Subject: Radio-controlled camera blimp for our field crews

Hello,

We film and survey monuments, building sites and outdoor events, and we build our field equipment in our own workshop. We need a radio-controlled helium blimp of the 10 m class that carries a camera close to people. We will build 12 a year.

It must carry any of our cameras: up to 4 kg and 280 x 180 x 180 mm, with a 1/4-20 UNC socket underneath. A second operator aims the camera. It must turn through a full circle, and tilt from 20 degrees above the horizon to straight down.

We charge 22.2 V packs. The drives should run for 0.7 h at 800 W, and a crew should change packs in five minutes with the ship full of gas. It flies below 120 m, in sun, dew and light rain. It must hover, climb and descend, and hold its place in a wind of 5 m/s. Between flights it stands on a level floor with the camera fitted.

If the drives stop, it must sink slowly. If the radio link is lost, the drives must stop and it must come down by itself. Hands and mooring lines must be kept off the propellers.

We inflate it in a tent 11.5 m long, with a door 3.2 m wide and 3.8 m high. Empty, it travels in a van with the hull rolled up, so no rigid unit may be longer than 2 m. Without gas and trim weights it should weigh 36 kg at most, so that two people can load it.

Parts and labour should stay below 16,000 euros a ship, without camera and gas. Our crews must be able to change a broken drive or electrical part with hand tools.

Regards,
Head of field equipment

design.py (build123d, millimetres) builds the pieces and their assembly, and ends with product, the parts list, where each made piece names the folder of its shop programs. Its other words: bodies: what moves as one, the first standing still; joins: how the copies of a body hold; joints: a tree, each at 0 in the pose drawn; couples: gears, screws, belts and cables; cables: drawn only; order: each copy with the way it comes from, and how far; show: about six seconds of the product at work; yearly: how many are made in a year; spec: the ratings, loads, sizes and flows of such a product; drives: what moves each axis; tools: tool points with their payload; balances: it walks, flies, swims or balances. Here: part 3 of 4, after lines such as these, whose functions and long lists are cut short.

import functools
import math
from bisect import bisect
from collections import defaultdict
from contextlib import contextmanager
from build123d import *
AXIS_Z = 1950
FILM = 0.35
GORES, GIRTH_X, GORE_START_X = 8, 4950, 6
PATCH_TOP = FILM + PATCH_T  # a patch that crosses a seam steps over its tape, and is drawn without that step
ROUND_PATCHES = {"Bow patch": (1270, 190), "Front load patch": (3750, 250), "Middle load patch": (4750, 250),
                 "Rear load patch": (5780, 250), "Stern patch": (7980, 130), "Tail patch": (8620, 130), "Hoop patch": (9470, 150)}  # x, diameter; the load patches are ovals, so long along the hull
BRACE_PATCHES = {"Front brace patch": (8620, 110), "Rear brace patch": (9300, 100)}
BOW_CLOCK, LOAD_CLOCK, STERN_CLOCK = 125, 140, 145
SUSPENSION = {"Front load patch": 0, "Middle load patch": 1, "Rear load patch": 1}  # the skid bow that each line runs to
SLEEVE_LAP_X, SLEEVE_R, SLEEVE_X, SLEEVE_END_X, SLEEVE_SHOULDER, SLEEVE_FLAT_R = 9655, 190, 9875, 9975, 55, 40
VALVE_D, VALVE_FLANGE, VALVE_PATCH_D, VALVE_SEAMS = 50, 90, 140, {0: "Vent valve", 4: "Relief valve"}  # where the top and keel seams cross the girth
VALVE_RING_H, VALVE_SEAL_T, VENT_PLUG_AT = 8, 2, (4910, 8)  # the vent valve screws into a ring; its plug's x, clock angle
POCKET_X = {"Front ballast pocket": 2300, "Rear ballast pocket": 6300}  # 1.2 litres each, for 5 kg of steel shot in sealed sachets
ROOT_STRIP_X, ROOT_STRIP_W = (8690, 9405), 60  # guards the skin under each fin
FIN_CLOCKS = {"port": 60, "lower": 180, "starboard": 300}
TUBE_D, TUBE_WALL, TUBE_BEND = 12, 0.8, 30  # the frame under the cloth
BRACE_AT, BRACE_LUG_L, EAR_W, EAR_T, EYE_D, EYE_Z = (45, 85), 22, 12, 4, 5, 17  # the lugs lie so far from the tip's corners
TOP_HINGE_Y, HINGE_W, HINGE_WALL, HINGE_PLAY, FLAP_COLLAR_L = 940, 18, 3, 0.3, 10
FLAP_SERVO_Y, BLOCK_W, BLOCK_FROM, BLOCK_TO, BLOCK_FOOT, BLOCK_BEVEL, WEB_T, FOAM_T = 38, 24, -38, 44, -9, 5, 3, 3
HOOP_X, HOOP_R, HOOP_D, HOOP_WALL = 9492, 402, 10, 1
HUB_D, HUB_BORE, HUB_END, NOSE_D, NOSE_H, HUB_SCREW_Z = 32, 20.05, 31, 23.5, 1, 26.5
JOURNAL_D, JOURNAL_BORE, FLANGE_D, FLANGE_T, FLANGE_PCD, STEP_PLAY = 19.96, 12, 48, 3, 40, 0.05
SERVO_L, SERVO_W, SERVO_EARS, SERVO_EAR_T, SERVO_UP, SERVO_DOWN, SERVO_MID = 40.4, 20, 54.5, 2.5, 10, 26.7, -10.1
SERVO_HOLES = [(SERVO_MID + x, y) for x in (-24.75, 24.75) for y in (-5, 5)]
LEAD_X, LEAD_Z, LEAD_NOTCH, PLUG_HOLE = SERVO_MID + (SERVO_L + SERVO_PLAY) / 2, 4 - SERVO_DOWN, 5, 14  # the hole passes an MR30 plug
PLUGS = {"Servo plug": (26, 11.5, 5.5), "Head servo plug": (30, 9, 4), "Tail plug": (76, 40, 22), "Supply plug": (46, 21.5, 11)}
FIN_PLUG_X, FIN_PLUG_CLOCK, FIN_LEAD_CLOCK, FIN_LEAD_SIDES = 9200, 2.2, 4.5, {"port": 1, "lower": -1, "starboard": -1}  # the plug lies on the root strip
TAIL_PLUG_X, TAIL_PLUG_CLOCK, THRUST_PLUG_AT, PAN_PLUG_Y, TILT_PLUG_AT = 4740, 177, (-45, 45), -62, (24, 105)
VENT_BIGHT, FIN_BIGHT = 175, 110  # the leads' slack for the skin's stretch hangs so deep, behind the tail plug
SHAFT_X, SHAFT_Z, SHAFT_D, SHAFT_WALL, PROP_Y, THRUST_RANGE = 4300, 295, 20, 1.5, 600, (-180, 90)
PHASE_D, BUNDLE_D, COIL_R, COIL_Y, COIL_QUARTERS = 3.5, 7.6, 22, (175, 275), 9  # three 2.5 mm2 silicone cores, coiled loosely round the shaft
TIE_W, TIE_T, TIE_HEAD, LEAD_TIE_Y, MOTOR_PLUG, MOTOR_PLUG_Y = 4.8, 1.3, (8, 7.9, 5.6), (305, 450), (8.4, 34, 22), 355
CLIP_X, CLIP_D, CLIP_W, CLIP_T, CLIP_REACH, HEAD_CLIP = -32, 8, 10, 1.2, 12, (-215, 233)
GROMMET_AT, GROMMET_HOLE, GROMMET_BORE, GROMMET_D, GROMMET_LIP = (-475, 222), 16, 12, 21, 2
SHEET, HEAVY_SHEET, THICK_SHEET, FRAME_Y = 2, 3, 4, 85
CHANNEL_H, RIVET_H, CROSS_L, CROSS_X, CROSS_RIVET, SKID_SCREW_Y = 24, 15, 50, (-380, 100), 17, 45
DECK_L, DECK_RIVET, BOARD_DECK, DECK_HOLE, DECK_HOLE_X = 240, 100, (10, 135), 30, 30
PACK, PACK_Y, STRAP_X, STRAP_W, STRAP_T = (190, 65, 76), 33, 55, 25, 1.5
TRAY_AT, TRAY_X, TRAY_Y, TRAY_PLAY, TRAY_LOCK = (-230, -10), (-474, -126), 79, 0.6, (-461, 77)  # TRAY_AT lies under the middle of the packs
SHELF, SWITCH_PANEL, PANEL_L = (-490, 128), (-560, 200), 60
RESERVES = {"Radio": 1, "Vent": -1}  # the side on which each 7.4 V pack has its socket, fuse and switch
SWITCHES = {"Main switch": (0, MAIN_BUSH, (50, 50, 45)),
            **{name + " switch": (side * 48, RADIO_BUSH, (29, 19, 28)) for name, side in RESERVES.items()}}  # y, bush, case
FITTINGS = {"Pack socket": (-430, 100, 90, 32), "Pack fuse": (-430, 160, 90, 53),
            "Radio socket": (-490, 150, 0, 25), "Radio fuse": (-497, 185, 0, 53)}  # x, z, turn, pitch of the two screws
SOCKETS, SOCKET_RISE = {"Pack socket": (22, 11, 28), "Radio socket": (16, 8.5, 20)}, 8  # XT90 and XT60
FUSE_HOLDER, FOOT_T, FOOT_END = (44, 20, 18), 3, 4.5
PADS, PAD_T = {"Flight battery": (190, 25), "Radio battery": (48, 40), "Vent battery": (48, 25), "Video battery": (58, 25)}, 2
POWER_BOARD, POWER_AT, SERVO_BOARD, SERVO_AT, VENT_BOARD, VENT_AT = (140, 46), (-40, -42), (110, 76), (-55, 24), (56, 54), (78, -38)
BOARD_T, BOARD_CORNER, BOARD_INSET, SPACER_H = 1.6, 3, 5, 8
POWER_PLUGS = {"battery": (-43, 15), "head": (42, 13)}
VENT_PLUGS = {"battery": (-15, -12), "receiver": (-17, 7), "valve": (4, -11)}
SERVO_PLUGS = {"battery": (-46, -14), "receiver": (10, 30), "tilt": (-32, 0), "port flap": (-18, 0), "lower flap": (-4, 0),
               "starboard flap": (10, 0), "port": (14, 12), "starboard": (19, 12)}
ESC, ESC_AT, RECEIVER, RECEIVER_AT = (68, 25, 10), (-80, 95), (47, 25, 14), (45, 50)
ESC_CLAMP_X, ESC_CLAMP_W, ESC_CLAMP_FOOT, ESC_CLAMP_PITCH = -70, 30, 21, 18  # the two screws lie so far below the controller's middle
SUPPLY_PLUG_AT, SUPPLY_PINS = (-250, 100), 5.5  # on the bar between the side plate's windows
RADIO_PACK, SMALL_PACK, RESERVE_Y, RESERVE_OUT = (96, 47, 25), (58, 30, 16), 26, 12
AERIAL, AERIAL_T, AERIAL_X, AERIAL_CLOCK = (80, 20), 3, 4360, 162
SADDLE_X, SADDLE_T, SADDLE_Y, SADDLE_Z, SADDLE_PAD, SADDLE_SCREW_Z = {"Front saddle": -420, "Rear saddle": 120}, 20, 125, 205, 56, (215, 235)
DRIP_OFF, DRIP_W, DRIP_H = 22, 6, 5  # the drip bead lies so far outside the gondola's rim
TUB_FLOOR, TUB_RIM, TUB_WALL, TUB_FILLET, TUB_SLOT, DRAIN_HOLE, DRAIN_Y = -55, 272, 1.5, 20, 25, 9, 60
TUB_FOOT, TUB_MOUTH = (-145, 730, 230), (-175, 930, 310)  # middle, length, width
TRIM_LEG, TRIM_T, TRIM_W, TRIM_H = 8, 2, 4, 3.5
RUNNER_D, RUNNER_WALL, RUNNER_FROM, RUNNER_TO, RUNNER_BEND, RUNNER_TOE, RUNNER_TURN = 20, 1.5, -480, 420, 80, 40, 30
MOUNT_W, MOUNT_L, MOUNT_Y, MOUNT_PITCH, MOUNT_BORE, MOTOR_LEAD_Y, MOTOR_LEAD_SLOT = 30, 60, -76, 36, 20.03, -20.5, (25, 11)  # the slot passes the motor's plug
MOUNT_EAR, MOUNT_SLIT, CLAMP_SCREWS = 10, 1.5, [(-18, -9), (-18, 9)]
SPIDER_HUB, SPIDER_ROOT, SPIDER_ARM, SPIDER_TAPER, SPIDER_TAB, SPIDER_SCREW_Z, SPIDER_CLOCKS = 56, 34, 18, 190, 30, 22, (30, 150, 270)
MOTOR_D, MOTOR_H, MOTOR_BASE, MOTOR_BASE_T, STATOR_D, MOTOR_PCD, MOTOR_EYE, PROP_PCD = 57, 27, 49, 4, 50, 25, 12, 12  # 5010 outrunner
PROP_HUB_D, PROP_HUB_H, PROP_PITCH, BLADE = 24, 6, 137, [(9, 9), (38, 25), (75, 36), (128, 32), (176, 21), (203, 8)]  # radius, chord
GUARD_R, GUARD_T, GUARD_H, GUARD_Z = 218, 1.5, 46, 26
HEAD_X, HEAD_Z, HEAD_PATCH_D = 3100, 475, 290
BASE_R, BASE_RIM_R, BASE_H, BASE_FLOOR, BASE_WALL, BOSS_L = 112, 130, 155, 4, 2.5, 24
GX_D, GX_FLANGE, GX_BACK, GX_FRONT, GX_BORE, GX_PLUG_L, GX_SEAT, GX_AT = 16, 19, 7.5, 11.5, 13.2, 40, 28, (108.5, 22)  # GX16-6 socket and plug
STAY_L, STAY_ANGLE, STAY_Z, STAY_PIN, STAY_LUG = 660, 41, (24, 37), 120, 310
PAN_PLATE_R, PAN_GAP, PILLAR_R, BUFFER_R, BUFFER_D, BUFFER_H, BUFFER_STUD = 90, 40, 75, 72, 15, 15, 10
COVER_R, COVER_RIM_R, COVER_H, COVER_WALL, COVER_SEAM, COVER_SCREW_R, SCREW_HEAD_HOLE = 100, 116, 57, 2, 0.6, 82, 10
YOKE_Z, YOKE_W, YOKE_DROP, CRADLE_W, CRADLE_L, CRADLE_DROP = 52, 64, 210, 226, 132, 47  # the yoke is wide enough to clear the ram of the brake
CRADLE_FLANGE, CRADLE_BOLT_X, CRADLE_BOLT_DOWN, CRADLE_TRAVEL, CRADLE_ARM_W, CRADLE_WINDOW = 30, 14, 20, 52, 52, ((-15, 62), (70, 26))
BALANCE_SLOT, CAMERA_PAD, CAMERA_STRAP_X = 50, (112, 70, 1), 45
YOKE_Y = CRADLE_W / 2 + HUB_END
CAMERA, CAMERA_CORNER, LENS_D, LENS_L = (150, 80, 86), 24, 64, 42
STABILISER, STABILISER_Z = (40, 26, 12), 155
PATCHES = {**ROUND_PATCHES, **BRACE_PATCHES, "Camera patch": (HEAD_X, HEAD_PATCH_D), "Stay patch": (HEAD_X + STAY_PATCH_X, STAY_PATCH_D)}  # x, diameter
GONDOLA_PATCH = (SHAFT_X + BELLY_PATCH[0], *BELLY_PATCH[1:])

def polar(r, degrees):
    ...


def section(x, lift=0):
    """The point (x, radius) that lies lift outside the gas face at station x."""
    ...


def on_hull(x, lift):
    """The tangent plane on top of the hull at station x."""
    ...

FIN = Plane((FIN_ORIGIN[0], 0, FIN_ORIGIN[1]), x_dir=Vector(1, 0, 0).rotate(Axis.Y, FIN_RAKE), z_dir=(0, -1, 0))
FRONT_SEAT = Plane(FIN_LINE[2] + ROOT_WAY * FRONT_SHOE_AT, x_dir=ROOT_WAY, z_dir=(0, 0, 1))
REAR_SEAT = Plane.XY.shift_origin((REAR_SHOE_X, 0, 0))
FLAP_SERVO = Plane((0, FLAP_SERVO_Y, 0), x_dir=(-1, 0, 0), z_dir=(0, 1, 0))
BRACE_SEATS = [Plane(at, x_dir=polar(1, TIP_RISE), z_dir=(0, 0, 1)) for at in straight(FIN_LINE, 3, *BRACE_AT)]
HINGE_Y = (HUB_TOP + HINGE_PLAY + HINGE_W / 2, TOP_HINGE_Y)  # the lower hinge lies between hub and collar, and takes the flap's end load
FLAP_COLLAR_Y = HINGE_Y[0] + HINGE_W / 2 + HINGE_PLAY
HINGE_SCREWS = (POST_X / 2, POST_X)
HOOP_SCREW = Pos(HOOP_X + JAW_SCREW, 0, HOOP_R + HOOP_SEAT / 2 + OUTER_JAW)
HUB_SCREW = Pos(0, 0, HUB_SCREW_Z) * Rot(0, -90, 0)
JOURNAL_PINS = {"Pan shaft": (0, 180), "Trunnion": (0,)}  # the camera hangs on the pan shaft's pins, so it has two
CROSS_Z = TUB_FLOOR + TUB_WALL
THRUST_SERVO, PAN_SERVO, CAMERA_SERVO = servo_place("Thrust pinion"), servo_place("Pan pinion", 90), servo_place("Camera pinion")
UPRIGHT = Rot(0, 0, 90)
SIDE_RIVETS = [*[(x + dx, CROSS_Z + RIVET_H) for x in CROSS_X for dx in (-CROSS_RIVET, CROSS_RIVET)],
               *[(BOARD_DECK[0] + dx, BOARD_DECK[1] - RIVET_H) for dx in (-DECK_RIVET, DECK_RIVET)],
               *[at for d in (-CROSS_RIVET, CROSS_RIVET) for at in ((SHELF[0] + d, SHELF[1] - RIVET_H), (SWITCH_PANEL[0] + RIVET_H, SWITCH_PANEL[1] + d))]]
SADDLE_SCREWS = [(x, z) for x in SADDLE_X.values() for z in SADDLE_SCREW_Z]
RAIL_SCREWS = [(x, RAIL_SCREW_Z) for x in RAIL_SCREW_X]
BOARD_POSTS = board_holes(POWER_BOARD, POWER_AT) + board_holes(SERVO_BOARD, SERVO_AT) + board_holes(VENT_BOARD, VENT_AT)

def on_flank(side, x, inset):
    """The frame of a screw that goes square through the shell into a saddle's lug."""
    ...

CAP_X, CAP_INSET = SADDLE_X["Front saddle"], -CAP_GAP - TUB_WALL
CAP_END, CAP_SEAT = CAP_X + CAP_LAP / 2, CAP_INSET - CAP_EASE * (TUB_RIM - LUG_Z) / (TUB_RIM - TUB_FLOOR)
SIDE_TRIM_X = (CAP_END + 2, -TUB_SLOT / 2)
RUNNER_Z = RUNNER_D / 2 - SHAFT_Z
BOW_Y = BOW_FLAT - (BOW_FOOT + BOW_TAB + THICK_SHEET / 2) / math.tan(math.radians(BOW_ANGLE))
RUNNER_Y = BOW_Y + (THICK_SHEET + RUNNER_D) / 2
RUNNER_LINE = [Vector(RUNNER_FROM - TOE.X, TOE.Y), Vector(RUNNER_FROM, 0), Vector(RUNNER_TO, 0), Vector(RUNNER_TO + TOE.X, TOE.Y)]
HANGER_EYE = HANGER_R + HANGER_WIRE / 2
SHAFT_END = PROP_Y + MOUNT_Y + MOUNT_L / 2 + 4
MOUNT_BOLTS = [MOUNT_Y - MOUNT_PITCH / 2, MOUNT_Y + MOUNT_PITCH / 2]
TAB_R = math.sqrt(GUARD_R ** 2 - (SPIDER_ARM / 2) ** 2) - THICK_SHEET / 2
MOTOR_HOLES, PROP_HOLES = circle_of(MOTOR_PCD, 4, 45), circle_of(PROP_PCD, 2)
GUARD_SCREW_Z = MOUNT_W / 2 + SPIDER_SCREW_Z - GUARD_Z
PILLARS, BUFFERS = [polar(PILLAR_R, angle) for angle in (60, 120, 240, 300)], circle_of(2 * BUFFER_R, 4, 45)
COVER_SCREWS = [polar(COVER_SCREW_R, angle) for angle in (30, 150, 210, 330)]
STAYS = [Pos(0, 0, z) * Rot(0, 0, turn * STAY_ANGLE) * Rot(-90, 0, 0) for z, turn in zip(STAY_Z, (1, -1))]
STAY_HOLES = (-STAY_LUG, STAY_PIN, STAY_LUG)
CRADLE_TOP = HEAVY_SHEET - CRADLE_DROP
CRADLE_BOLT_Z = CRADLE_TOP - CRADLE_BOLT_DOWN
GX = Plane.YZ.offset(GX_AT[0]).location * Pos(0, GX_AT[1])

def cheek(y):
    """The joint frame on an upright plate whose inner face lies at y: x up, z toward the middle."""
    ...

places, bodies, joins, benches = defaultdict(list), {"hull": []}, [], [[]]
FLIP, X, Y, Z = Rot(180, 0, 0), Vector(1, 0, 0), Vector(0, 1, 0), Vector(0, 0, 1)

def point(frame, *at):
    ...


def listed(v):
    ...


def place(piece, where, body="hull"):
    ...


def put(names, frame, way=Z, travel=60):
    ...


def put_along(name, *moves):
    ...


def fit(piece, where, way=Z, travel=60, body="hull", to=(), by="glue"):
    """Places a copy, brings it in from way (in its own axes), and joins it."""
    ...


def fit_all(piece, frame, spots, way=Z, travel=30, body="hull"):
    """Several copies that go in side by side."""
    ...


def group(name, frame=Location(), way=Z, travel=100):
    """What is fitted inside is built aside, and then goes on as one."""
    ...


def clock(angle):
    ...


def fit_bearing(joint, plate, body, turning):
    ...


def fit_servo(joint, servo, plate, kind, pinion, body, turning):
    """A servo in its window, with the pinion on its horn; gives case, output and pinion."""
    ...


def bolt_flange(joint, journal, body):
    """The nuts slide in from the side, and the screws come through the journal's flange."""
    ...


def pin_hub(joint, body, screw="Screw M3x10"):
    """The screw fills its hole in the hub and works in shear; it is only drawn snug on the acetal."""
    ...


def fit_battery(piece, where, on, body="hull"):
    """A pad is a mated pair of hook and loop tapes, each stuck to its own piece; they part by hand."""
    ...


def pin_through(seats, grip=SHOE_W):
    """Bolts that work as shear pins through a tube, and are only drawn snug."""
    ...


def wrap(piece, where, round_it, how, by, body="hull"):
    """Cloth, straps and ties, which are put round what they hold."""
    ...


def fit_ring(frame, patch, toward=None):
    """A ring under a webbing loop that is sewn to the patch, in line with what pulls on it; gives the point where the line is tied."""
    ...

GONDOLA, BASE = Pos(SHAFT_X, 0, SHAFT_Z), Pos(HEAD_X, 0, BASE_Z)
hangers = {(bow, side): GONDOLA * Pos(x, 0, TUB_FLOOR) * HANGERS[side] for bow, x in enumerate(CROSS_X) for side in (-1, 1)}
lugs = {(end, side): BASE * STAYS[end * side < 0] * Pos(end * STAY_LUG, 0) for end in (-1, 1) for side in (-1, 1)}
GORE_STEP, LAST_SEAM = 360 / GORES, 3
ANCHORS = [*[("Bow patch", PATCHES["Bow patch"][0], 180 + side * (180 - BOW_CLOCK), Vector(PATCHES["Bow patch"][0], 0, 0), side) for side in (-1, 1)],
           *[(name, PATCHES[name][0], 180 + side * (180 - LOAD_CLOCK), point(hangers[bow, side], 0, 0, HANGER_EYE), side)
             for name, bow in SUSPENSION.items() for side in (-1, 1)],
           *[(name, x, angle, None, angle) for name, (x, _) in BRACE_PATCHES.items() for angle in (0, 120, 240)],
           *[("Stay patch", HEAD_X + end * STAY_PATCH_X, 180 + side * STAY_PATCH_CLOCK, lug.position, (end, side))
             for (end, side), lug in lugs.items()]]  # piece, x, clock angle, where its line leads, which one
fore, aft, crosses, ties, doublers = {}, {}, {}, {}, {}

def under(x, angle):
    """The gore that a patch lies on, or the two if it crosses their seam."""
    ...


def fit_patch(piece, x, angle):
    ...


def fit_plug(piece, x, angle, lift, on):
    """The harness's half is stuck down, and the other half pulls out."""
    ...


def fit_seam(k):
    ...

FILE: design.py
def dress(k):
    """All that gore k carries. Loops and zips are sewn on first, so that no stitch goes through the envelope."""
    for piece, x, angle, toward, which in ANCHORS:
        if angle // GORE_STEP == k:
            seat = clock(angle) * on_hull(x, PATCH_TOP).location
            with group(f"anchor {len(places['Ring'])}", seat, Z, 20):
                ties[piece, which] = fit_ring(seat, fit_patch(piece, x, angle), toward)
    for angle in (STERN_CLOCK, 360 - STERN_CLOCK):  # the ground crew ties its lines to these loops
        if angle // GORE_STEP == k:
            x = PATCHES["Stern patch"][0]
            seat = clock(angle) * on_hull(x, PATCH_TOP).location
            with group(f"stern loop {angle}", seat, Z, 20):
                fit("Webbing loop", seat, travel=20, to=[fit_patch("Stern patch", x, angle)], by="sew")
    for angle in FIN_CLOCKS.values():
        if angle // GORE_STEP == k:
            doublers.update({(piece, angle): fit_patch(piece, ROUND_PATCHES[piece][0], angle) for piece in ("Tail patch", "Hoop patch")})
            doublers["Root strip", angle] = fit("Root strip", clock(angle), travel=20, to=under(ROOT_STRIP_X[0], angle), by="weld")
    if k == GORES // 2:
        doublers.update({piece: fit_patch(piece, x, 180) for piece, x in (("Gondola patch", GONDOLA_PATCH[0]), ("Camera patch", HEAD_X))})
        fit("Drip bead", clock(180) * on_hull(GONDOLA_PATCH[0], 0).location, travel=20, to=[doublers["Gondola patch"]])
        for piece, x in POCKET_X.items():
            seat = clock(180) * on_hull(x, 0).location
            with group(piece.lower(), seat, Z, 30):
                fit("Zip", seat, travel=20, to=[fit_patch(piece, x, 180)], by="sew")


nose_liner, tail_liner = fit("Nose liner", clock(0)), fit("Tail liner", clock(0), X)
for k in [(LAST_SEAM + n) % GORES for n in range(GORES)]:
    middle, seams = clock((k + 0.5) * GORE_STEP), (k, (k + 1) % GORES)
    fore[k] = fit("Fore gore", middle, travel=300, to=[nose_liner], by="weld")
    for seam in seams:
        if seam not in crosses:
            crosses[seam] = fit("Valve liner" if seam in VALVE_SEAMS else "Cross liner", clock(seam * GORE_STEP) * on_hull(GIRTH_X, 0).location, -Z, 20)
        joins.append([crosses[seam], fore[k], "weld"])
    aft[k] = fit("Aft gore", middle, travel=300, to=[tail_liner, *[crosses[seam] for seam in seams]], by="weld")
    fit("Girth tape", middle, travel=20, to=[fore[k], aft[k]], by="weld")
    if k != LAST_SEAM:
        fit_seam(k)
    dress(k)
fit_seam(LAST_SEAM)  # the inner electrode reaches this seam and the nose through the open tail
with group("nose", clock(0), -X, 40):  # the liner shuts off the stitches
    nose_disc = fit("Nose disc", clock(0), -X, 40, to=fore.values(), by="weld")
    nose_tie = fit_ring(Plane((-PATCH_TOP, 0, AXIS_Z), x_dir=-Z, z_dir=-X).location, nose_disc)
sleeve = fit("Tail sleeve", clock(0), X, 40, to=aft.values())  # the closing seam: polyurethane cement, rolled down from outside with the tail lying flat
fit("Filling valve", clock(0) * Plane.YZ.offset(SLEEVE_END_X + FILM).location, travel=30, to=[sleeve])

# The tail.
fin_frames, fin_plugs, flap_drives = {}, {}, {}
for angle in FIN_CLOCKS.values():
    for piece, patch in (("Front shoe", "Tail patch"), ("Hoop shoe", "Hoop patch")):
        fit(piece, clock(angle), travel=40, to=[doublers[patch, angle]])
fit("Tail hoop", clock(0) * Plane.YZ.offset(HOOP_X).location, travel=600)
for angle in FIN_CLOCKS.values():
    fit("Tapping screw 2.9x22", clock(angle) * HOOP_SCREW, travel=30)
for side, angle in FIN_CLOCKS.items():
    fin, flap = clock(angle) * FIN.location, side + " flap"
    fin_frames[side] = fin
    with group(side + " fin", fin, Y, 120):
        frame = fit("Fin frame", fin)
        wrap("Fin cover", fin, [frame], "wound", "glue")
        for seat in BRACE_SEATS:
            fit("Brace lug", fin * seat.location, Y, 20)
        pin_through([fin * seat.location for seat in BRACE_SEATS])
        with group(flap + " drive", fin, X, 260):
            fit("Root pad", fin, -Y, 10, to=[fit("Servo block", fin, to=[frame])])
            servo = fin * FLAP_SERVO.location
            flap_drives[flap] = [place("Flap servo case", servo), place("Flap servo output", servo, flap)]
            put(flap_drives[flap], servo, Z, 35)
            fit_all("Tapping screw 2.9x13", servo * Pos(0, 0, SERVO_EAR_T), SERVO_HOLES)
        with group(flap, fin, X, 200):
            frame = fit("Flap frame", fin, body=flap)
            wrap("Flap cover", fin, [frame], "wound", "glue", flap)
            fit("Flap collar", fin * Plane.ZX.offset(FLAP_COLLAR_Y).location, -Z, 70, flap, to=[frame])
            fit("Flap hub", fin, -Y, 40, flap, to=[frame])
        for turn in (Location(), FLIP):
            fit_all("Hinge half", fin, [Pos(0, y) * turn for y in HINGE_Y])
        pin_through([fin * Pos(x, y) for y in HINGE_Y for x in HINGE_SCREWS], TUBE_D + 2 * HINGE_WALL)
    pin_through([fin * seat.location for seat in (FRONT_SEAT, REAR_SEAT)])
    fin_plugs[side] = fit_plug("Servo plug", FIN_PLUG_X, angle + FIN_LEAD_SIDES[side] * FIN_PLUG_CLOCK, PATCH_TOP, [doublers["Root strip", angle]])
tail_plug = fit_plug("Tail plug", TAIL_PLUG_X, TAIL_PLUG_CLOCK, FILM, under(TAIL_PLUG_X, TAIL_PLUG_CLOCK))
vent_plug = clock(VENT_PLUG_AT[1]) * on_hull(VENT_PLUG_AT[0], FILM).location * UPRIGHT  # it lies round the hull, as its lead does
fit("Servo plug", vent_plug, travel=30, to=under(*VENT_PLUG_AT))

# The gondola sits in its skid bows, which hang on six lines. These leave the patches clear of the skin and at 43 degrees across the ship,
# carry 50 N at most at rest, and draw the saddles against the belly, where hook-and-loop pads only locate them.
# While it hangs, its nose comes off for the packs. Untied and unplugged, it gives up skids and shell for servo, gears and boards.
SIDES = {"port": -1, "starboard": 1}
cheeks = {side: GONDOLA * cheek(side * FRAME_Y).location for side in (-1, 1)}
tray_top, board_deck, shelf = (GONDOLA * Pos(x, 0, z) for x, z in (TRAY_AT, BOARD_DECK, SHELF))
power_board, servo_board, vent_board = (board_deck * Pos(*at, SPACER_H) for at in (POWER_AT, SERVO_AT, VENT_AT))
switch_panel = GONDOLA * Plane((SWITCH_PANEL[0], 0, SWITCH_PANEL[1]), x_dir=-Z, z_dir=X).location
pods, motors = {}, {}


def outer_face(side, x, z):
    return Plane((x, side * (FRAME_Y + SHEET), z), x_dir=X, z_dir=side * Y).location


def fit_clip(seat):
    fit("Lead clip", seat, travel=15)
    fit("Screw M4x12", seat * Pos(CLIP_REACH, 0, 2 * CLIP_T), travel=20)
    fit("Lock nut M4", seat * Pos(CLIP_REACH, 0, -SHEET) * FLIP, travel=15)


def fit_fitting(kind, side):
    """Sockets go in from inside, and fuse holders stand outside. The vent's have the places to port that the radio's have to starboard."""
    x, z, turn, pitch = FITTINGS[kind]
    seat = GONDOLA * outer_face(side, x, z) * Rot(0, 0, turn) * (Pos(0, 0, -SHEET) * FLIP if kind in SOCKETS else Location())
    fit(kind.replace("Radio", "Vent") if side == RESERVES["Vent"] else kind, seat, travel=30)
    fit_all("Screw M3x10", seat, [(end * pitch / 2, 0, FOOT_T) for end in (-1, 1)])
    fit_all("Lock nut M3", seat, [Pos(end * pitch / 2, 0, -SHEET) * FLIP for end in (-1, 1)])

with group("gondola", GONDOLA, -Z, 100):
    shaft = fit("Tilt shaft", GONDOLA, body="tilt shaft")  # its hubs are pinned on the open bench, and stop the side plates
    thrust_wheel = fit("Gear wheel", cheeks[-1], -Z, SHAFT_END, "tilt shaft")
    fit("Collar", cheeks[1], -Z, SHAFT_END, "tilt shaft")
    for side in (-1, 1):
        pin_hub(cheeks[side], "tilt shaft", "Cap screw M3x40")
        fit("Lock nut M3", cheeks[side] * HUB_SCREW * Pos(0, 0, -HUB_D / 2) * FLIP, travel=15, body="tilt shaft")
    for name, side in SIDES.items():
        with group(name + " side", GONDOLA, side * Y, SHAFT_END):
            plate = fit("Side plate", GONDOLA * Plane.XZ.offset(-side * FRAME_Y - SHEET * (side > 0)).location)
            fit_bearing(cheeks[side], SHEET, "hull", "tilt shaft")
            if side < 0:
                thrust_drive = fit_servo(cheeks[side], THRUST_SERVO, SHEET, "Thrust servo", "Thrust pinion", "hull", "thrust pinion")
                thrust_plug = GONDOLA * outer_face(side, *THRUST_PLUG_AT) * UPRIGHT
                fit("Servo plug", thrust_plug, travel=15, to=[plate])
            fit("Speed controller", GONDOLA * outer_face(side, *ESC_AT), to=[plate])  # on a tacky heat-conducting pad, which peels off: the plate cools it
            clamp_seat, clamp_y = GONDOLA * outer_face(side, ESC_CLAMP_X, ESC_AT[1]) * Rot(0, 0, 90 * side), (-ESC_CLAMP_PITCH / 2, ESC_CLAMP_PITCH / 2)
            fit("Controller clamp", clamp_seat, travel=30)
            fit_all("Screw M3x10", clamp_seat, [(ESC_CLAMP_FOOT, y, SHEET) for y in clamp_y])
            fit_all("Lock nut M3", clamp_seat, [Pos(ESC_CLAMP_FOOT, y, -SHEET) * FLIP for y in clamp_y])
            fit("Supply plug", GONDOLA * outer_face(side, *SUPPLY_PLUG_AT), travel=15, to=[plate])
            fit_clip(GONDOLA * outer_face(side, CLIP_X, ESC_AT[1]) * Rot(0, 0, 90 * side))
            if side > 0:  # it takes the pull of the head's cable off the power board
                fit_clip(GONDOLA * outer_face(side, *HEAD_CLIP) * UPRIGHT * Pos(0, 0, -SHEET) * FLIP)
            fit("Cable grommet", GONDOLA * outer_face(side, *GROMMET_AT), travel=15, to=[plate])
            for kind in FITTINGS:
                fit_fitting(kind, side)
            with group(name + " rail", GONDOLA, -side * Y, 30):
                rail = fit(name.capitalize() + " rail", GONDOLA)
                fit("Insert", GONDOLA * Pos(TRAY_LOCK[0], side * TRAY_LOCK[1], TRAY_AT[1] - SHEET), travel=15, to=[rail], by="press")  # set hot
            fit_all("Tapping screw 3.5x13", GONDOLA, [outer_face(side, *at) for at in RAIL_SCREWS])
        if side < 0:
            for x, end in zip(CROSS_X, ("front", "rear")):
                with group(end + " cross member", GONDOLA, Y, 40):
                    member = fit("Cross member", GONDOLA * Pos(x, 0, CROSS_Z))
                    for y in (-SKID_SCREW_Y, SKID_SCREW_Y):
                        fit("Clinch nut", GONDOLA * Pos(x, y, CROSS_Z + SHEET), to=[member], by="press")
            shelf_copy = fit("Cross member", shelf * FLIP, -Y, 40)
            with group("board deck", GONDOLA, Y, 40):
                deck = fit("Deck", board_deck * FLIP)
                fit_all("Board spacer", board_deck, BOARD_POSTS)
                fit_all("Screw M3x5", board_deck * Pos(0, 0, -SHEET), [Pos(*at) * FLIP for at in BOARD_POSTS])
                fit("Power board", power_board)
                fit("Servo board", servo_board)
                fit("Vent board", vent_board)
                fit_all("Screw M3x5", board_deck * Pos(0, 0, SPACER_H + BOARD_T), BOARD_POSTS)
                fit("Receiver", board_deck * Pos(*RECEIVER_AT), to=[deck])  # on double-sided foam tape
            with group("switch panel", GONDOLA, Y, 40):
                fit("Switch panel", switch_panel)
                for piece, (y, _, _) in SWITCHES.items():
                    fit(piece, switch_panel * Pos(0, y, SHEET))
                    fit(piece + " nut", switch_panel * Pos(0, y) * FLIP, travel=35)
        fit_all("Rivet", GONDOLA, [outer_face(side, *at) for at in SIDE_RIVETS], travel=10)
    pads = {name: fit(name + " battery pad", shelf * Pos(0, side * RESERVE_Y), travel=10, to=[shelf_copy]) for name, side in RESERVES.items()}
    for name, x in SADDLE_X.items():
        with group(name.lower(), GONDOLA, Z, 60):
            saddle = fit(name, GONDOLA * Pos(x, 0, 0))
            fit(name + " pad", clock(180), -Z, 10, to=[saddle, doublers["Gondola patch"]])
            for side in (-1, 1):
                fit("Insert", GONDOLA * on_flank(side, x, TUB_WALL), travel=15, to=[saddle], by="press")  # set hot
    for side in (-1, 1):
        fit_all("Tapping screw 3.5x13", GONDOLA, [outer_face(side, *at) for at in SADDLE_SCREWS])
    for name, side in SIDES.items():
        pod = pods[name] = GONDOLA * Rot(0, 0, 90 - 90 * side) * Pos(0, PROP_Y)
        motor, rotor = pod * Pos(0, 0, MOUNT_W / 2 + THICK_SHEET), name + " propeller"
        mount = GONDOLA * Pos(0, side * (PROP_Y + MOUNT_Y))
        fit("Motor mount", mount, side * Y, 80, "tilt shaft", to=[shaft], by="clamp")
        fit("End plug", pod * Plane((0, SHAFT_END - PROP_Y, 0), z_dir=Y).location, travel=15, body="tilt shaft", to=[shaft], by="press")
        with group(name + " pod", pod, Z, 60):
            fit("Motor spider", pod * Pos(0, 0, MOUNT_W / 2), body="tilt shaft")
            motors[rotor] = [place("Motor stator", motor, "tilt shaft"), place("Motor bell", motor, rotor)]
            put(motors[rotor], motor)
            fit_all("Screw M3x8", motor * Pos(0, 0, -THICK_SHEET), [Pos(at) * FLIP for at in MOTOR_HOLES], body="tilt shaft")
            fit("Guard ring", pod * Pos(0, 0, GUARD_Z), body="tilt shaft")
            for angle in SPIDER_CLOCKS:
                outward = pod * Plane(Z * (GUARD_Z + GUARD_SCREW_Z), z_dir=polar(1, angle)).location
                fit("Screw M3x12", outward * Pos(0, 0, GUARD_R + GUARD_T), travel=15, body="tilt shaft")
                fit("Lock nut M3", outward * Pos(0, 0, TAB_R - THICK_SHEET / 2) * FLIP, travel=10, body="tilt shaft")
        fit_all("Screw M4x40", motor, [(0, y) for y in MOUNT_BOLTS], travel=50, body="tilt shaft")
        fit_all("Cap screw M4x25", mount, [Pos(*at, -MOUNT_W / 2) * FLIP for at in CLAMP_SCREWS], body="tilt shaft")
        fit_all("Lock nut M4", pod, [Pos(0, y, -MOUNT_W / 2) * FLIP for y in MOUNT_BOLTS], body="tilt shaft")
        pair = fit("Motor plug", GONDOLA * Pos(JOURNAL_D / 2, side * MOTOR_PLUG_Y), X, 20, "tilt shaft")
        wrap("Plug tie", GONDOLA * Pos(0, side * MOTOR_PLUG_Y), [shaft, pair], "tied", "tie", "tilt shaft")
        for y in LEAD_TIE_Y:
            wrap("Lead tie", GONDOLA * Pos(0, side * y), [shaft], "tied", "tie", "tilt shaft")
        fit(rotor.capitalize(), motor * Pos(0, 0, MOTOR_H) * UPRIGHT, body=rotor)
        places["Motor bell"][-1] *= UPRIGHT
        fit_all("Screw M3x10", motor * Pos(0, 0, MOTOR_H + PROP_HUB_H) * UPRIGHT, PROP_HOLES, body=rotor)
    with group("shell", GONDOLA, -Z, 360):
        shell = fit("Gondola shell", GONDOLA)
        fit("Tail trim", GONDOLA, X, 300, to=[shell])
        for turn in (Location(), Pos(sum(SIDE_TRIM_X), 0) * Rot(0, 0, 180)):
            fit("Side trim", GONDOLA * turn, Y, 15, to=[shell])
    for side in (-1, 1):
        fit("Screw M4x8", GONDOLA * on_flank(side, SADDLE_X["Rear saddle"], 0), travel=15)
    with group("skids", GONDOLA, -Z, 40):
        fit_all("Skid bow", GONDOLA, [(x, 0, TUB_FLOOR) for x in CROSS_X])
        for hanger in hangers.values():
            fit("Eye bolt", hanger, travel=20)
            fit("Lock nut M6", hanger * Pos(0, 0, -THICK_SHEET) * FLIP, travel=15)
        for side in (-1, 1):
            runner = GONDOLA * Plane.XZ.shift_origin((0, 0, RUNNER_Z)).offset(-side * RUNNER_Y).location
            tube = fit("Skid runner", runner, -side * Z, 30)
            for end, bend in (RUNNER_LINE[:2], RUNNER_LINE[:1:-1]):
                fit("End plug", runner * Plane(end, z_dir=end - bend).location, travel=15, to=[tube], by="press")
            outward = Rot(-90 * side, 0, 0)
            fit_all("Screw M4x30", GONDOLA, [Pos(x, side * (RUNNER_Y + RUNNER_D / 2), RUNNER_Z) * outward for x in CROSS_X])
            fit_all("Lock nut M4", GONDOLA, [Pos(x, side * (BOW_Y - THICK_SHEET / 2), RUNNER_Z) * outward * FLIP for x in CROSS_X], travel=12)
    skid_screws = [(x, y) for x in CROSS_X for y in (-SKID_SCREW_Y, SKID_SCREW_Y)]
    fit_all("Screw M4x12", GONDOLA * Pos(0, 0, TUB_FLOOR - THICK_SHEET), [Pos(*at) * FLIP for at in skid_screws])
    with group("battery tray", GONDOLA, -X, 450):  # the packs stay on their tray for charging, and a second tray takes its place
        tray, packs = fit("Battery tray", GONDOLA * Pos(0, 0, TRAY_AT[1] - SHEET)), []
        for y in (-PACK_Y, PACK_Y):
            packs.append(fit_battery("Flight battery", tray_top * Pos(0, y), tray))
        for x in (-STRAP_X, STRAP_X):  # drawn without the buckle and the 150 that hooks back on itself
            wrap("Battery strap", tray_top * Pos(x, 0), packs, "threaded", "tie")
    fit_all("Thumb screw", GONDOLA, [(TRAY_LOCK[0], side * TRAY_LOCK[1], TRAY_AT[1]) for side in (-1, 1)], travel=15)
    for name, pad in pads.items():  # the small packs overhang their shelf in front, and are peeled off by that end
        pack = place(name + " battery", shelf * Pos(-RESERVE_OUT, RESERVES[name] * RESERVE_Y, PAD_T))
        put_along(pack, [0, 0, 4], [-200, 0, 0])
        joins.append([pack, pad, "glue"])
    with group("gondola nose", GONDOLA, -X, 240):
        fit("Nose trim", GONDOLA, -X, 240, to=[fit("Gondola nose", GONDOLA)])
    for side in (-1, 1):
        fit("Screw M4x8", GONDOLA * on_flank(side, CAP_X, CAP_SEAT), travel=15)
fit("Aerial", clock(AERIAL_CLOCK) * on_hull(AERIAL_X, 0).location, travel=10, to=under(AERIAL_X, AERIAL_CLOCK))  # it peels off with the gondola

# The camera head.
PAN = Pos(HEAD_X, 0, HEAD_Z) * FLIP
YOKE = Pos(HEAD_X, 0, HEAD_Z - YOKE_Z - YOKE_DROP)
arms = {side: YOKE * cheek(side * YOKE_Y).location for side in (-1, 1)}
with group("camera head", YOKE, -Z, 100):
    fit("Pan plate", PAN * Pos(0, 0, -SHEET))
    fit_bearing(PAN, SHEET, "hull", "yoke")
    pan_drive = fit_servo(PAN, PAN_SERVO, SHEET, "Head servo", "Pan pinion", "hull", "pan pinion")
    fit_all("Pillar", PAN, PILLARS)
    fit_all("Screw M4x12", PAN * Pos(0, 0, -SHEET), [Pos(at) * FLIP for at in PILLARS])
    fit_all("Rubber buffer", PAN * Pos(0, 0, -SHEET), [Pos(at) * FLIP for at in BUFFERS])
    fit_all("Lock nut M4", PAN, BUFFERS)
    base = fit("Head base", BASE)
    fit_all("Lock nut M4", BASE * Pos(0, 0, BASE_FLOOR), BUFFERS)
    fit("Head socket", BASE * GX, -Z, 20)
    fit("Head socket nut", BASE * GX * Pos(0, 0, BASE_WALL), travel=15)
    pan_plug = BASE * Pos(0, PAN_PLUG_Y, BASE_FLOOR) * UPRIGHT
    fit("Head servo plug", pan_plug, travel=10, to=[base])
    fit("Head base pad", clock(180) * on_hull(HEAD_X, 0).location, -Z, 10, to=[base, doublers["Camera patch"]])
    for at in STAYS:
        stay = fit("Head stay", BASE * at, X, STAY_L)
        for end in (-1, 1):
            fit("Brace lug", BASE * at * Pos(end * STAY_LUG, 0), Y, 20)
            fit("Stay plug", BASE * at * Plane(X * end * STAY_L / 2, z_dir=X * end).location, travel=15, to=[stay], by="press")
        pin_through([BASE * at * Pos(x, 0) for x in STAY_HOLES])
    pan_wheel = fit("Gear wheel", PAN, travel=30, body="yoke")
    with group("lower pan plate", PAN, Z, 40):
        plate = fit("Pan plate", PAN * Pos(0, 0, PAN_GAP))
        fit_bearing(PAN * Pos(0, 0, PAN_GAP) * FLIP, SHEET, "hull", "yoke")
        camera_receiver = PAN * Pos(-5, 58, PAN_GAP) * FLIP
        fit("Receiver", camera_receiver, to=[plate])  # on double-sided foam tape
        for at in COVER_SCREWS:
            fit("Clinch nut", PAN * Pos(at + Z * PAN_GAP) * FLIP, travel=10, to=[plate], by="press")
    fit_all("Screw M4x12", PAN * Pos(0, 0, PAN_GAP + SHEET), PILLARS)
    with group("yoke", PAN, Z, 80):
        yoke = fit("Yoke", YOKE, -Z, 30, "yoke")
        fit("Pan shaft", PAN, travel=70, body="yoke")
        bolt_flange(PAN, "Pan shaft", "yoke")
    for turn in JOURNAL_PINS["Pan shaft"]:
        pin_hub(PAN * Rot(0, 0, turn), "yoke")
    cover_seat = PAN * Pos(0, 0, PAN_GAP + SHEET + COVER_WALL)
    for side in (-1, 1):
        put_along(place("Head cover", cover_seat * FLIP * Rot(0, 0, 90 - 90 * side)), [0, 0, -3], [0, 140 * side, 0])
    fit_all("Screw M4x8", cover_seat, COVER_SCREWS, travel=15)
    rings = {side: fit_bearing(arms[side], THICK_SHEET, "yoke", "cradle") for side in (-1, 1)}
    camera_drive = fit_servo(arms[-1], CAMERA_SERVO, THICK_SHEET, "Head servo", "Camera pinion", "yoke", "camera pinion")
    camera_wheel = fit("Gear wheel", arms[-1], travel=30, body="cradle")
    fit("Collar", arms[1], travel=30, body="cradle")
    for name, side in SIDES.items():
        with group(name + " cradle arm", arms[side], Z, 40):  # no change of camera disturbs it; to renew a bearing, it is drawn out by the arm
            fit("Cradle arm", arms[side] * Pos(0, 0, HUB_END), body="cradle")
            fit("Trunnion", arms[side], travel=40, body="cradle", to=[rings[side]])  # low-strength retaining compound
            bolt_flange(arms[side], "Trunnion", "cradle")
        pin_hub(arms[side], "cradle")
    cradle = fit("Cradle", YOKE, -Z, 120, "cradle")
    for side in (-1, 1):
        bolts = [Pos(CRADLE_BOLT_Z, y, HUB_END) for y in (-CRADLE_BOLT_X, CRADLE_BOLT_X)]
        fit_all("Screw M4x12", arms[side], [at * FLIP for at in bolts], travel=15, body="cradle")
        fit_all("Lock nut M4", arms[side], [at * Pos(0, 0, 2 * HEAVY_SHEET) for at in bolts], travel=10, body="cradle")
    table = YOKE * Pos(0, 0, CRADLE_TOP)
    fit("Camera pad", table, travel=10, body="cradle", to=[cradle])
    camera = fit("Camera", table * Pos(0, 0, CAMERA_PAD[2]), -X, 160, "cradle")
    fit("Camera screw", YOKE * Pos(0, 0, -CRADLE_DROP) * FLIP, travel=20, body="cradle")
    wrap("Camera strap", table * Pos(CAMERA_STRAP_X, 0, CAMERA_PAD[2]), [camera], "threaded", "tie", "cradle")
    servo_arm, idle_arm = (YOKE * Plane((0, side * (YOKE_Y + THICK_SHEET), 0), x_dir=X, z_dir=side * Y).location for side in (-1, 1))
    stabiliser = servo_arm * Pos(0, STABILISER_Z)
    fit("Stabiliser", stabiliser, body="yoke", to=[yoke])  # on double-sided foam tape
    tilt_plug = servo_arm * Pos(*TILT_PLUG_AT) * UPRIGHT
    fit("Head servo plug", tilt_plug, travel=10, body="yoke", to=[yoke])
    fit("Video transmitter", idle_arm * Pos(18, -55), body="yoke", to=[yoke])  # heat-conducting tape: the yoke cools it
    fit_battery("Video battery", idle_arm * Pos(0, -98), yoke, body="yoke")
fit("Head plug", BASE * GX, travel=20)


# ---------------------------------------------------------------- lines and wiring
def lead(d, finish, *stretches):
    """A cable through stretches of (body, frame, points)."""
    stops = [(body, point(frame, *at)) for body, frame, spots in stretches for at in spots]
    ways = [stops[min(k + 1, len(stops) - 1)][1] - stops[max(k - 1, 0)][1] for k in range(len(stops))]
    return {"d": d, "finish": finish, "through": [[body, listed(at), listed(way.normalized())] for (body, at), way in zip(stops, ways)]}


def cores(d, finishes, *stretches):
    """Single cores that lie side by side along one way."""
    stops, cables = lead(d, None, *stretches)["through"], [{"d": d, "finish": finish, "through": []} for finish in finishes]
    aside = Plane((0, 0, 0), z_dir=stops[0][2]).x_dir
    for body, at, way in stops:
        aside = (aside - Vector(way) * aside.dot(Vector(way))).normalized() * (d / 2 / math.sin(math.pi / len(cables)))
        for k, cable in enumerate(cables):
            cable["through"].append([body, listed(Vector(at) + aside.rotate(Axis((0, 0, 0), way), 360 * k / len(cables))), way])
    return cables


def fixed(frame, *spots):
    return "hull", frame, spots


def along_hull(start, end, steps, lift=5):
    """Points on the envelope from one (x, clock angle) to another."""
    spots = [[a + (b - a) * k / steps for a, b in zip(start, end)] for k in range(steps + 1)]
    return fixed(Location(), *[(clock(angle) * on_hull(x, lift).location).position for x, angle in spots])


def bight(start, end, depth, steps=8):
    """Slack that hangs under the belly between two loops of tape."""
    body, frame, spots = along_hull(start, end, steps)
    return body, frame, [at - Z * depth * math.sin(math.pi * k / steps) ** 2 for k, at in enumerate(spots)]


def plug(board, at, rise=30):
    return fixed(board * Pos(*at), (0, 0, BOARD_T), (0, 0, rise))


def servo_end(body, frame):
    """Where the lead enters a servo's case."""
    return body, frame, [(SERVO_MID + SERVO_L / 2 + out, 0, LEAD_Z) for out in (9, 0)]


def plug_end(body, seat, piece, end, aside=0, out=8):
    """Where a lead enters one end of a mated plug."""
    length, _, height = PLUGS[piece]
    return body, seat, [(end * (length / 2 + x), aside, height / 2) for x in (out, 0)]


def back(stretch):
    return *stretch[:2], stretch[2][::-1]


WORLD, CORD, RED, BLACK = Location(), "#ddd8c8 plastic", "red rubber", "black rubber"
PAIR, SERVO_LEAD, PHASES = (RED, BLACK), (RED, BLACK, "white rubber"), (RED, BLACK, "yellow rubber")
RIM_Y, OVER_RIM = TUB_MOUTH[2] / 2, TUB_RIM + TRIM_H + 4
# The lines carry load, and each has a sliding knot that sets its length; they are drawn as plain cords
lines = [lead(5, CORD, fixed(WORLD, nose_tie, nose_tie - Vector(6, 0, 200), nose_tie - Vector(6, 0, 1300)))]
for side in (-1, 1):
    tie = ties["Bow patch", side]
    lines.append(lead(4, CORD, fixed(WORLD, tie, tie + Vector(0, 0, -100), tie + Vector(0, 0, -1100))))
    for name, bow in SUSPENSION.items():
        pull = point(hangers[bow, side].inverse(), *ties[name, side]) - Z * HANGER_EYE
        lines.append(lead(3, CORD, fixed(WORLD, ties[name, side]), fixed(hangers[bow, side], (Z + Vector(pull.X, 0, pull.Z).normalized()) * HANGER_EYE)))
    for end in (-1, 1):  # a lashing at each end of a stay carries the camera head
        lines += [lead(3, CORD, fixed(lugs[end, side], (0, TUBE_D / 2, z)), fixed(WORLD, ties["Stay patch", (end, side)])) for z in (-EYE_Z, EYE_Z)]
    eye = COVER_SCREWS[1]  # a lanyard catches the head if a buffer tears
    lines.append(lead(2, CORD, fixed(BASE, (eye.X, side * eye.Y, -BUFFER_H), (-66, side * 33, -6), (-58, side * 28, 4)), fixed(BASE * STAYS[side > 0], (-60, TUBE_D / 2, 0))))
for side, angle in FIN_CLOCKS.items():
    for turn in (-1, 1):
        for name, seat in zip(BRACE_PATCHES, BRACE_SEATS):
            lines.append(lead(3, "#77726a plastic", fixed(WORLD, ties[name, (angle + 60 * turn) % 360]),
                              fixed(fin_frames[side] * seat.location, (0, TUBE_D / 2, turn * EYE_Z))))

# Drive rails: two of 22.2 V 30 A, which are never joined. Each 6S 16 Ah pack feeds its own speed controller in 4 mm2 cores, through a
#   keyed socket, a 40 A fuse and one pole of the main switch, which cuts the drives; three 2.5 mm2 cores and a keyed plug lead on to the motor.
# Head rail: the power board takes 1.6 A from the port controller's inlet through a 5 A fuse, and gives 6.3 V 5 A. Three fused pairs of 0.75 mm2 run in
#   one cable to the head's socket: 3 A each for the pan and the tilt servo (2.3 A at stall, which leaves them 6 V), and 2 A for the camera
#   receiver and the stabiliser. The stabiliser gives the servos only their pulses.
# Control rail: 7.4 V 15 A from the radio battery, through a keyed socket, a 20 A fuse beside it and the radio switch, to the servo board.
#   There the thrust servo (4 A at stall) and each flap servo (3.6 A, through 7 m of 1.3 mm2 cores) have a 5 A fuse of their own, and the flight receiver 2 A.
# Vent rail: 7.4 V 0.5 A from the vent battery, through its own socket, 2 A fuse and switch, to the vent board and the vent valve.
# 7.4 V 0.5 A from the video battery to the video transmitter; the camcorder has its own pack. Each servo has its own position sensor.
# On loss of signal the receiver stops both motors and its seventh channel. When that channel has been silent for 10 s, also because the receiver or
#   the control rail is dead, the vent board opens the valve for 3 minutes. That lets out 3 kg of lift, and the sun gives back 1.6 kg at most.
# The gondola comes off at the tail plug and the head plug, each fin and the vent valve at a servo plug, and each motor at its motor plug.
# A speed controller comes off at its supply plug, its motor plug and its plugs on the boards.
# Each lead that leaves the gondola hangs in a drip loop outside the rim. Leads are laced to the frame
# The vent's and the fins' leads slide on the hull, and draw on their bights as it swells; the loops of seam tape that hold them are not drawn
pack_end, pack_top = TRAY_AT[0] - PACK[0] / 2, TRAY_AT[1] + 55
OUTSIDE = FRAME_Y + SHEET
ESC_Y, ESC_INLET, FUSE_Y = OUTSIDE + ESC[2] / 2, ESC_AT[0] - ESC[0] / 2, OUTSIDE + FUSE_HOLDER[2] / 2


def socket_back(name, side, dx=0, dz=0):
    return FITTINGS[name][0] + dx, side * (FRAME_Y + SOCKETS[name][2] - SOCKET_RISE), FITTINGS[name][1] + dz


def fuse_post(name, side, dx, dz):
    return FITTINGS[name][0] + dx, side * FUSE_Y, FITTINGS[name][1] + dz


def switch_post(name, dy, dz):
    return SWITCH_PANEL[0] + SHEET + SWITCHES[name][2][2], SWITCHES[name][0] + dy, SWITCH_PANEL[1] + dz


def through_grommet(side, dx, dz):
    """From outside inward."""
    return [(GROMMET_AT[0] + dx, side * y, GROMMET_AT[1] + dz) for y in (OUTSIDE + 9, OUTSIDE - SHEET / 2, FRAME_Y - 9)]


wires = []
for name, side in SIDES.items():
    socket_x, socket_z = FITTINGS["Pack socket"][:2]
    supply = GONDOLA * outer_face(side, *SUPPLY_PLUG_AT)
    beside = (JOURNAL_D + BUNDLE_D) / 2
    coil = [(at.Y, side * (COIL_Y[0] + (COIL_Y[1] - COIL_Y[0]) * k / (2 * COIL_QUARTERS)), at.X) for k in range(2 * COIL_QUARTERS + 1) for at in [polar(COIL_R, 45 * k)]]
    plug_x, past_mount = (JOURNAL_D + MOTOR_PLUG[0]) / 2, MOUNT_W / 2 + BUNDLE_D / 2 + 2
    wires += [
        *cores(4, PAIR, fixed(GONDOLA, (pack_end, side * PACK_Y, pack_top), (-385, side * 25, 70), (socket_x, side * 45, socket_z), (socket_x, side * OUTSIDE, socket_z))),
        lead(4, RED, fixed(GONDOLA, socket_back("Pack socket", side, 0, 5), (-426, side * 120, 112), (-406, side * 115, 130), (-402, side * 101, 143),
                           fuse_post("Pack fuse", side, 10, -15))),
        lead(4, RED, fixed(GONDOLA, fuse_post("Pack fuse", side, -10, 15), (-456, side * 104, 184), (-472, side * 110, 210), *through_grommet(side, -2.5, 2),
                           (-488, side * 22, 218), switch_post("Main switch", side * 12, 12))),
        lead(4, RED, fixed(GONDOLA, switch_post("Main switch", side * 12, -12), (-484, side * 20, 198), *through_grommet(side, 2, -2)[::-1],
                           (-455, side * 114, 210), (-400, side * 116, 185), (-330, side * 104, 130)),
             plug_end("hull", supply, "Supply plug", -1, -side * SUPPLY_PINS, 14)),
        lead(4, BLACK, fixed(GONDOLA, socket_back("Pack socket", side, 0, -5), (-422, side * 120, 92), (-390, side * 114, 90)),
             plug_end("hull", supply, "Supply plug", -1, side * SUPPLY_PINS, 14)),
        *[lead(4, finish, back(plug_end("hull", supply, "Supply plug", 1, -side * up * SUPPLY_PINS)),
               fixed(GONDOLA, *[(x, side * ESC_Y, ESC_AT[1] + 6 * up) for x in (-150, ESC_INLET)])) for finish, up in ((RED, 1), (BLACK, -1))],
        *cores(1.1, SERVO_LEAD, plug(servo_board, SERVO_PLUGS[name], 25), fixed(
            GONDOLA, (-42, 20 + side * 42, 186), (-68, side * OUTSIDE, 174), (-90, side * 98, 140), (ESC_AT[0] - 15, side * ESC_Y, ESC_AT[1] + ESC[1] / 2))),
        *cores(PHASE_D, PHASES, fixed(GONDOLA, *[(x, side * (OUTSIDE + CLIP_T + CLIP_D / 2), ESC_AT[1]) for x in (ESC_INLET + ESC[0], CLIP_X, CLIP_X + 8)],
                                      (-8, side * 102, 97), (0, side * 122, 92), (0, side * 142, 80), (-12, side * 162, 45), *coil[:COIL_QUARTERS]),
               ("tilt shaft", GONDOLA, [*coil[COIL_QUARTERS:], (beside + 3, side * (COIL_Y[1] + 14), -5), (beside, side * LEAD_TIE_Y[0], 0),
                                        (plug_x, side * (MOTOR_PLUG_Y - MOTOR_PLUG[1] / 2), 0)])),
        *cores(PHASE_D, PHASES, ("tilt shaft", GONDOLA, [(plug_x, side * (MOTOR_PLUG_Y + MOTOR_PLUG[1] / 2), 0), *[(beside, side * (LEAD_TIE_Y[1] + y), 0) for y in (-20, 0)]]),
               ("tilt shaft", pods[name], [(side * past_mount, MOUNT_Y - 35, -2), (side * past_mount, MOUNT_Y, -4), (side * past_mount, MOUNT_Y + 30, -6), (side * 12, -27, -5),
                                           (side * 1.5, MOTOR_LEAD_Y - 0.5, 7), (0, MOTOR_LEAD_Y, MOUNT_W / 2 + THICK_SHEET)]))]
radio_x, radio_z = FITTINGS["Radio socket"][:2]
RESERVE_WIRING = {  # core, pack, board, its plug, half the pitch of its pins, and the way there
    "Radio": (3, RADIO_PACK, servo_board, SERVO_PLUGS["battery"], Y * -3.6, [(-420, 28, 184), (-140, 8, 188)]),
    "Vent": (1.8, SMALL_PACK, vent_board, VENT_PLUGS["battery"], X * 2, [(-420, -50, 180), (-145, -74, 160), (-100, -72, 148), (30, -72, 148), (56, -64, 174)])}
for name, (d, pack, board, at, pin, way) in RESERVE_WIRING.items():
    side, switch, rear, high = RESERVES[name], name + " switch", SHELF[0] - RESERVE_OUT + pack[0] / 2, SHELF[1] + PAD_T + pack[2] / 2
    wires += [
        *cores(d, PAIR, fixed(GONDOLA, (rear, side * RESERVE_Y, high), (rear + 10, side * (RESERVE_Y + 4), high), (rear + 12, side * 52, high + 3),
                              (rear - 6, side * 58, radio_z), (radio_x + 4, side * 62, radio_z), (radio_x, side * OUTSIDE, radio_z))),
        lead(d, RED, fixed(GONDOLA, socket_back("Radio socket", side, -4), (-498, side * 110, 152), (-509, side * 109, 162), fuse_post("Radio fuse", side, -15, -10))),
        lead(d, RED, fixed(GONDOLA, fuse_post("Radio fuse", side, 15, 10), (-480, side * 104, 208), *through_grommet(side, 2.5, 2.5), (-500, side * 54, 214), switch_post(switch, 0, 6))),
        lead(d, RED, fixed(GONDOLA, switch_post(switch, 0, -6), (-500, side * 46, 188), *way), back(plug(board, Vector(*at) + pin))),
        lead(d, BLACK, fixed(GONDOLA, socket_back("Radio socket", side, 4), (-479, side * 112, 158), (-470, side * 117, 196), *through_grommet(side, -2.5, -2.5),
                             (-468, side * 58, 200), *[(x, y + side * 5, z) for x, y, z in way]), back(plug(board, Vector(*at) - pin)))]
wires += [
    *cores(PHASE_D, PAIR, fixed(GONDOLA, (ESC_INLET, -ESC_Y, ESC_AT[1]), (-132, -ESC_Y, 97), (-148, -75, 118), (-140, -50, 165), (-102, -32, 192)),
           back(plug(power_board, POWER_PLUGS["battery"]))),
    *cores(1.4, SERVO_LEAD, plug(servo_board, SERVO_PLUGS["tilt"]), fixed(GONDOLA, (-66, -20, 196), (-52, -OUTSIDE, 184), (-42, -112, 145), (-43, -108, 92)),
           plug_end("hull", thrust_plug, "Servo plug", 1)),
    *cores(1.4, SERVO_LEAD, back(plug_end("hull", thrust_plug, "Servo plug", -1)), fixed(GONDOLA, (-34, -97, 15), (-14, -106, 20)), servo_end("hull", cheeks[-1] * THRUST_SERVO)),
    *[core for x in (-5, 2) for core in cores(1.1, (*SERVO_LEAD, PHASES[2]), plug(servo_board, Vector(*SERVO_PLUGS["receiver"]) + X * x, 16), fixed(
        board_deck * Pos(x, 0), (-10, RECEIVER_AT[1] + x / 2, 36), (RECEIVER_AT[0] - 15, RECEIVER_AT[1], RECEIVER[2] + 8), (RECEIVER_AT[0] - 12, RECEIVER_AT[1], RECEIVER[2])))],
    *cores(1.1, SERVO_LEAD[1:], fixed(board_deck * Pos(*RECEIVER_AT), (0, -6, RECEIVER[2]), (2, -12, RECEIVER[2] + 16), (12, -60, 46)), back(plug(vent_board, VENT_PLUGS["receiver"], 22))),
    lead(1.5, "grey plastic", fixed(board_deck, (RECEIVER_AT[0] + 15, RECEIVER_AT[1], RECEIVER[2]), (56, 20, 70), (52, -70, 126)),
         fixed(GONDOLA, (60, -RIM_Y, OVER_RIM), (60, -RIM_Y - DRIP_OFF, TUB_RIM - 8)), along_hull((AERIAL_X, 170), (AERIAL_X, AERIAL_CLOCK + 0.4), 3, 2.5))]


def to_tail_plug(lane, aside):
    """Through the rear saddle's window and over the rim, each lead in its lane."""
    y = tail_plug.position.Y - aside
    return (fixed(GONDOLA, (SADDLE_X["Rear saddle"], lane, 240), (225, y, 268), (272, y, OVER_RIM + 0.5), (292, y, OVER_RIM - 2), (324, y, 258), (360, y, 264)),
            plug_end("hull", tail_plug, "Tail plug", -1, aside, 14))


VENT_PINS = 14
wires += [*cores(1.4, [CORD] * 2, plug(vent_board, VENT_PLUGS["valve"]), fixed(GONDOLA, (97, -50, 222)), *to_tail_plug(-50, VENT_PINS)),
          *cores(1.4, [CORD] * 2, back(plug_end("hull", tail_plug, "Tail plug", 1, VENT_PINS)), bight((4830, 175.5), (4905, 168), VENT_BIGHT),
                 along_hull((4910, 164), (4910, 10), 20), plug_end("hull", vent_plug, "Servo plug", -1)),
          *cores(1.4, [CORD] * 2, back(plug_end("hull", vent_plug, "Servo plug", 1)),
                 fixed(places["Vent valve"][0], (-34, -85, 0), (-22, -56, 9), (-8, -28, 9)))]

for k, (side, angle) in enumerate(FIN_CLOCKS.items()):  # the tail harness lies along the belly
    track, beside, aside = 169.25 + 0.3 * k if angle < 200 else 190.5, angle + FIN_LEAD_SIDES[side] * FIN_LEAD_CLOCK, 5 - 9 * k
    start, pins = TAIL_PLUG_CLOCK - math.degrees(aside / section(TAIL_PLUG_X).Y), SERVO_PLUGS[side + " flap"]
    wires += [
        *cores(2.4, [CORD] * 3, plug(servo_board, pins), fixed(GONDOLA, (pins[0] - 20, -8 + 9 * k, 218 - 6 * k)), *to_tail_plug(-36 + 10 * k, aside)),
        *cores(2.4, [CORD] * 3, back(plug_end("hull", tail_plug, "Tail plug", 1, aside)), along_hull((4870, start - 0.2), (4980, start - 0.2), 1),
               bight((5030, start - 0.2), (5350, (2 * start + track) / 3), FIN_BIGHT),
               along_hull((5430, (3 * start + 2 * track) / 5), (5800, (start + 9 * track) / 10), 3), along_hull((6000, track), (8100, track), 12),
               along_hull((8200, (7 * track + beside) / 8), (8420, beside), 7, 6), along_hull((8620, angle + 1.5 * (beside - angle)), (9080, beside), 5, 6),
               plug_end("hull", fin_plugs[side], "Servo plug", -1)),
        *cores(1.4, SERVO_LEAD, back(plug_end("hull", fin_plugs[side], "Servo plug", 1)), along_hull((9255, beside), (9285, beside), 1, 7),
               fixed(fin_frames[side], *[(-LEAD_X - 2, FLAP_SERVO_Y + LEAD_Z, FIN_LEAD_SIDES[side] * z) for z in (28, 2)]))]
on_receiver, past_yoke, head_socket = camera_receiver * Pos(0, 0, RECEIVER[2]), -YOKE_Y - THICK_SHEET, BASE * GX * Pos(0, 0, -GX_BACK)


def down_the_shaft(dx):
    """From above the pan shaft, through it, close under the yoke and round its edge."""
    return (fixed(PAN, (dx, 0, -12)), ("yoke", PAN, [(dx, 0, 10), (dx, 0, YOKE_Z + 5)]),
            ("yoke", YOKE, [(1.5 * dx + 3, -10, YOKE_DROP - 12), (24 + dx, -42, YOKE_DROP - 8), (41 + dx, -95, YOKE_DROP - 10), (42 + dx, past_yoke - 2, YOKE_DROP - 18)]))


def to_stabiliser(dx):
    return ("yoke", YOKE, [(20 + 3 * dx, past_yoke - 9, YOKE_DROP - 24 - dx)]), ("yoke", stabiliser, [(12 + 3 * dx, STABILISER[1] / 2, STABILISER[2] / 2)])


def from_socket(y, z):
    return fixed(head_socket, (y, z, 0), (y, z, -10))


wires += [
    lead(7, "grey plastic", plug(power_board, POWER_PLUGS["head"]),
         fixed(GONDOLA, (-10, -26, 226), (-75, 2, 246), (-135, 64, 238), *[(HEAD_CLIP[0] + x, FRAME_Y - CLIP_T - CLIP_D / 2, HEAD_CLIP[1]) for x in (14, 0, -14)],
               (-270, 78, 246), (-310, 100, 268), (-335, RIM_Y, OVER_RIM + 1.5), (-360, 186, 272), (-405, 206, 262)),
         along_hull((3800, 189.3), (3620, 189), 2, 6.5), along_hull((3520, 186.5), (3440, 183), 1, 6.5),
         fixed(BASE, (BASE_R + 175, 22, 62), (BASE_R + 135, 4, 16), (BASE_R + 95, 0, 10)), fixed(BASE * GX, (0, 0, GX_PLUG_L + 18), (0, 0, GX_PLUG_L))),
    *cores(1.2, PAIR, from_socket(3.5, 0), fixed(BASE, (60, 22, 16), (0, 25, 11), (-48, 8, 2)), fixed(PAN, (-54, 4, 0), (-46, 32, 12), (-26, 54, 14)), fixed(on_receiver, (-18, 0, 0))),
    *cores(1.2, (*SERVO_LEAD, PHASES[2]), fixed(on_receiver, (0, 0, 0)), fixed(PAN, (-14, 44, 14), (-38, 18, 14), (-45, -4, -2), (-22, -4, -24)), *down_the_shaft(-3.5), *to_stabiliser(-3.5)),
    *cores(1.8, PAIR, from_socket(-3.5, 0), fixed(BASE, (62, -16, 17), (24, -28, 11)), plug_end("hull", pan_plug, "Head servo plug", 1, -2)),
    *cores(1.2, SERVO_LEAD[1:], back(plug_end("hull", pan_plug, "Head servo plug", 1, 2.5)), fixed(PAN, (-2, 16, -26)), *down_the_shaft(-0.7), *to_stabiliser(-0.7)),
    *cores(1.2, SERVO_LEAD, back(servo_end("hull", PAN * PAN_SERVO)), fixed(BASE, (67, -34, 8), (64, -62, 8), (40, -88, 7), (10, -93, 7)), plug_end("hull", pan_plug, "Head servo plug", -1)),
    *cores(1.8, PAIR, from_socket(0, -2), fixed(BASE, (55, 0, 15), (20, 0, 12)), *down_the_shaft(3),
           ("yoke", YOKE, [(34, past_yoke - 8, YOKE_DROP - 40), (28, past_yoke - 5, STABILISER_Z - 12)]), plug_end("yoke", tilt_plug, "Head servo plug", 1, -2)),
    *cores(1.2, SERVO_LEAD[1:], ("yoke", stabiliser, [(14, -STABILISER[1] / 2, STABILISER[2] / 2)]), plug_end("yoke", tilt_plug, "Head servo plug", 1, 2.5, 5)),
    *cores(1.2, SERVO_LEAD, back(plug_end("yoke", tilt_plug, "Head servo plug", -1)), ("yoke", YOKE, [(22, past_yoke - 14, 55), (16, past_yoke - 19, 26)]),
           servo_end("yoke", arms[-1] * CAMERA_SERVO)),
    lead(3, BLACK, ("cradle", YOKE, [(0, CAMERA[1] / 2, 0), (0, CRADLE_W / 2, 0)]), ("yoke", idle_arm, [(0, 0, 0), (-6, -8, 21), (2, -24, 15), (10, -30, 6)])),
    *cores(1.3, PAIR, ("yoke", idle_arm, [(-20, -83, 9), (-18, -68, 9), (3, -62, 8)]))]

PAINT, FILM_LOOK, PATCH_LOOK, FIN_LOOK = "white paint", "#e9e7e2 plastic", "#cfc3a0 plastic", "#a8141e plastic"
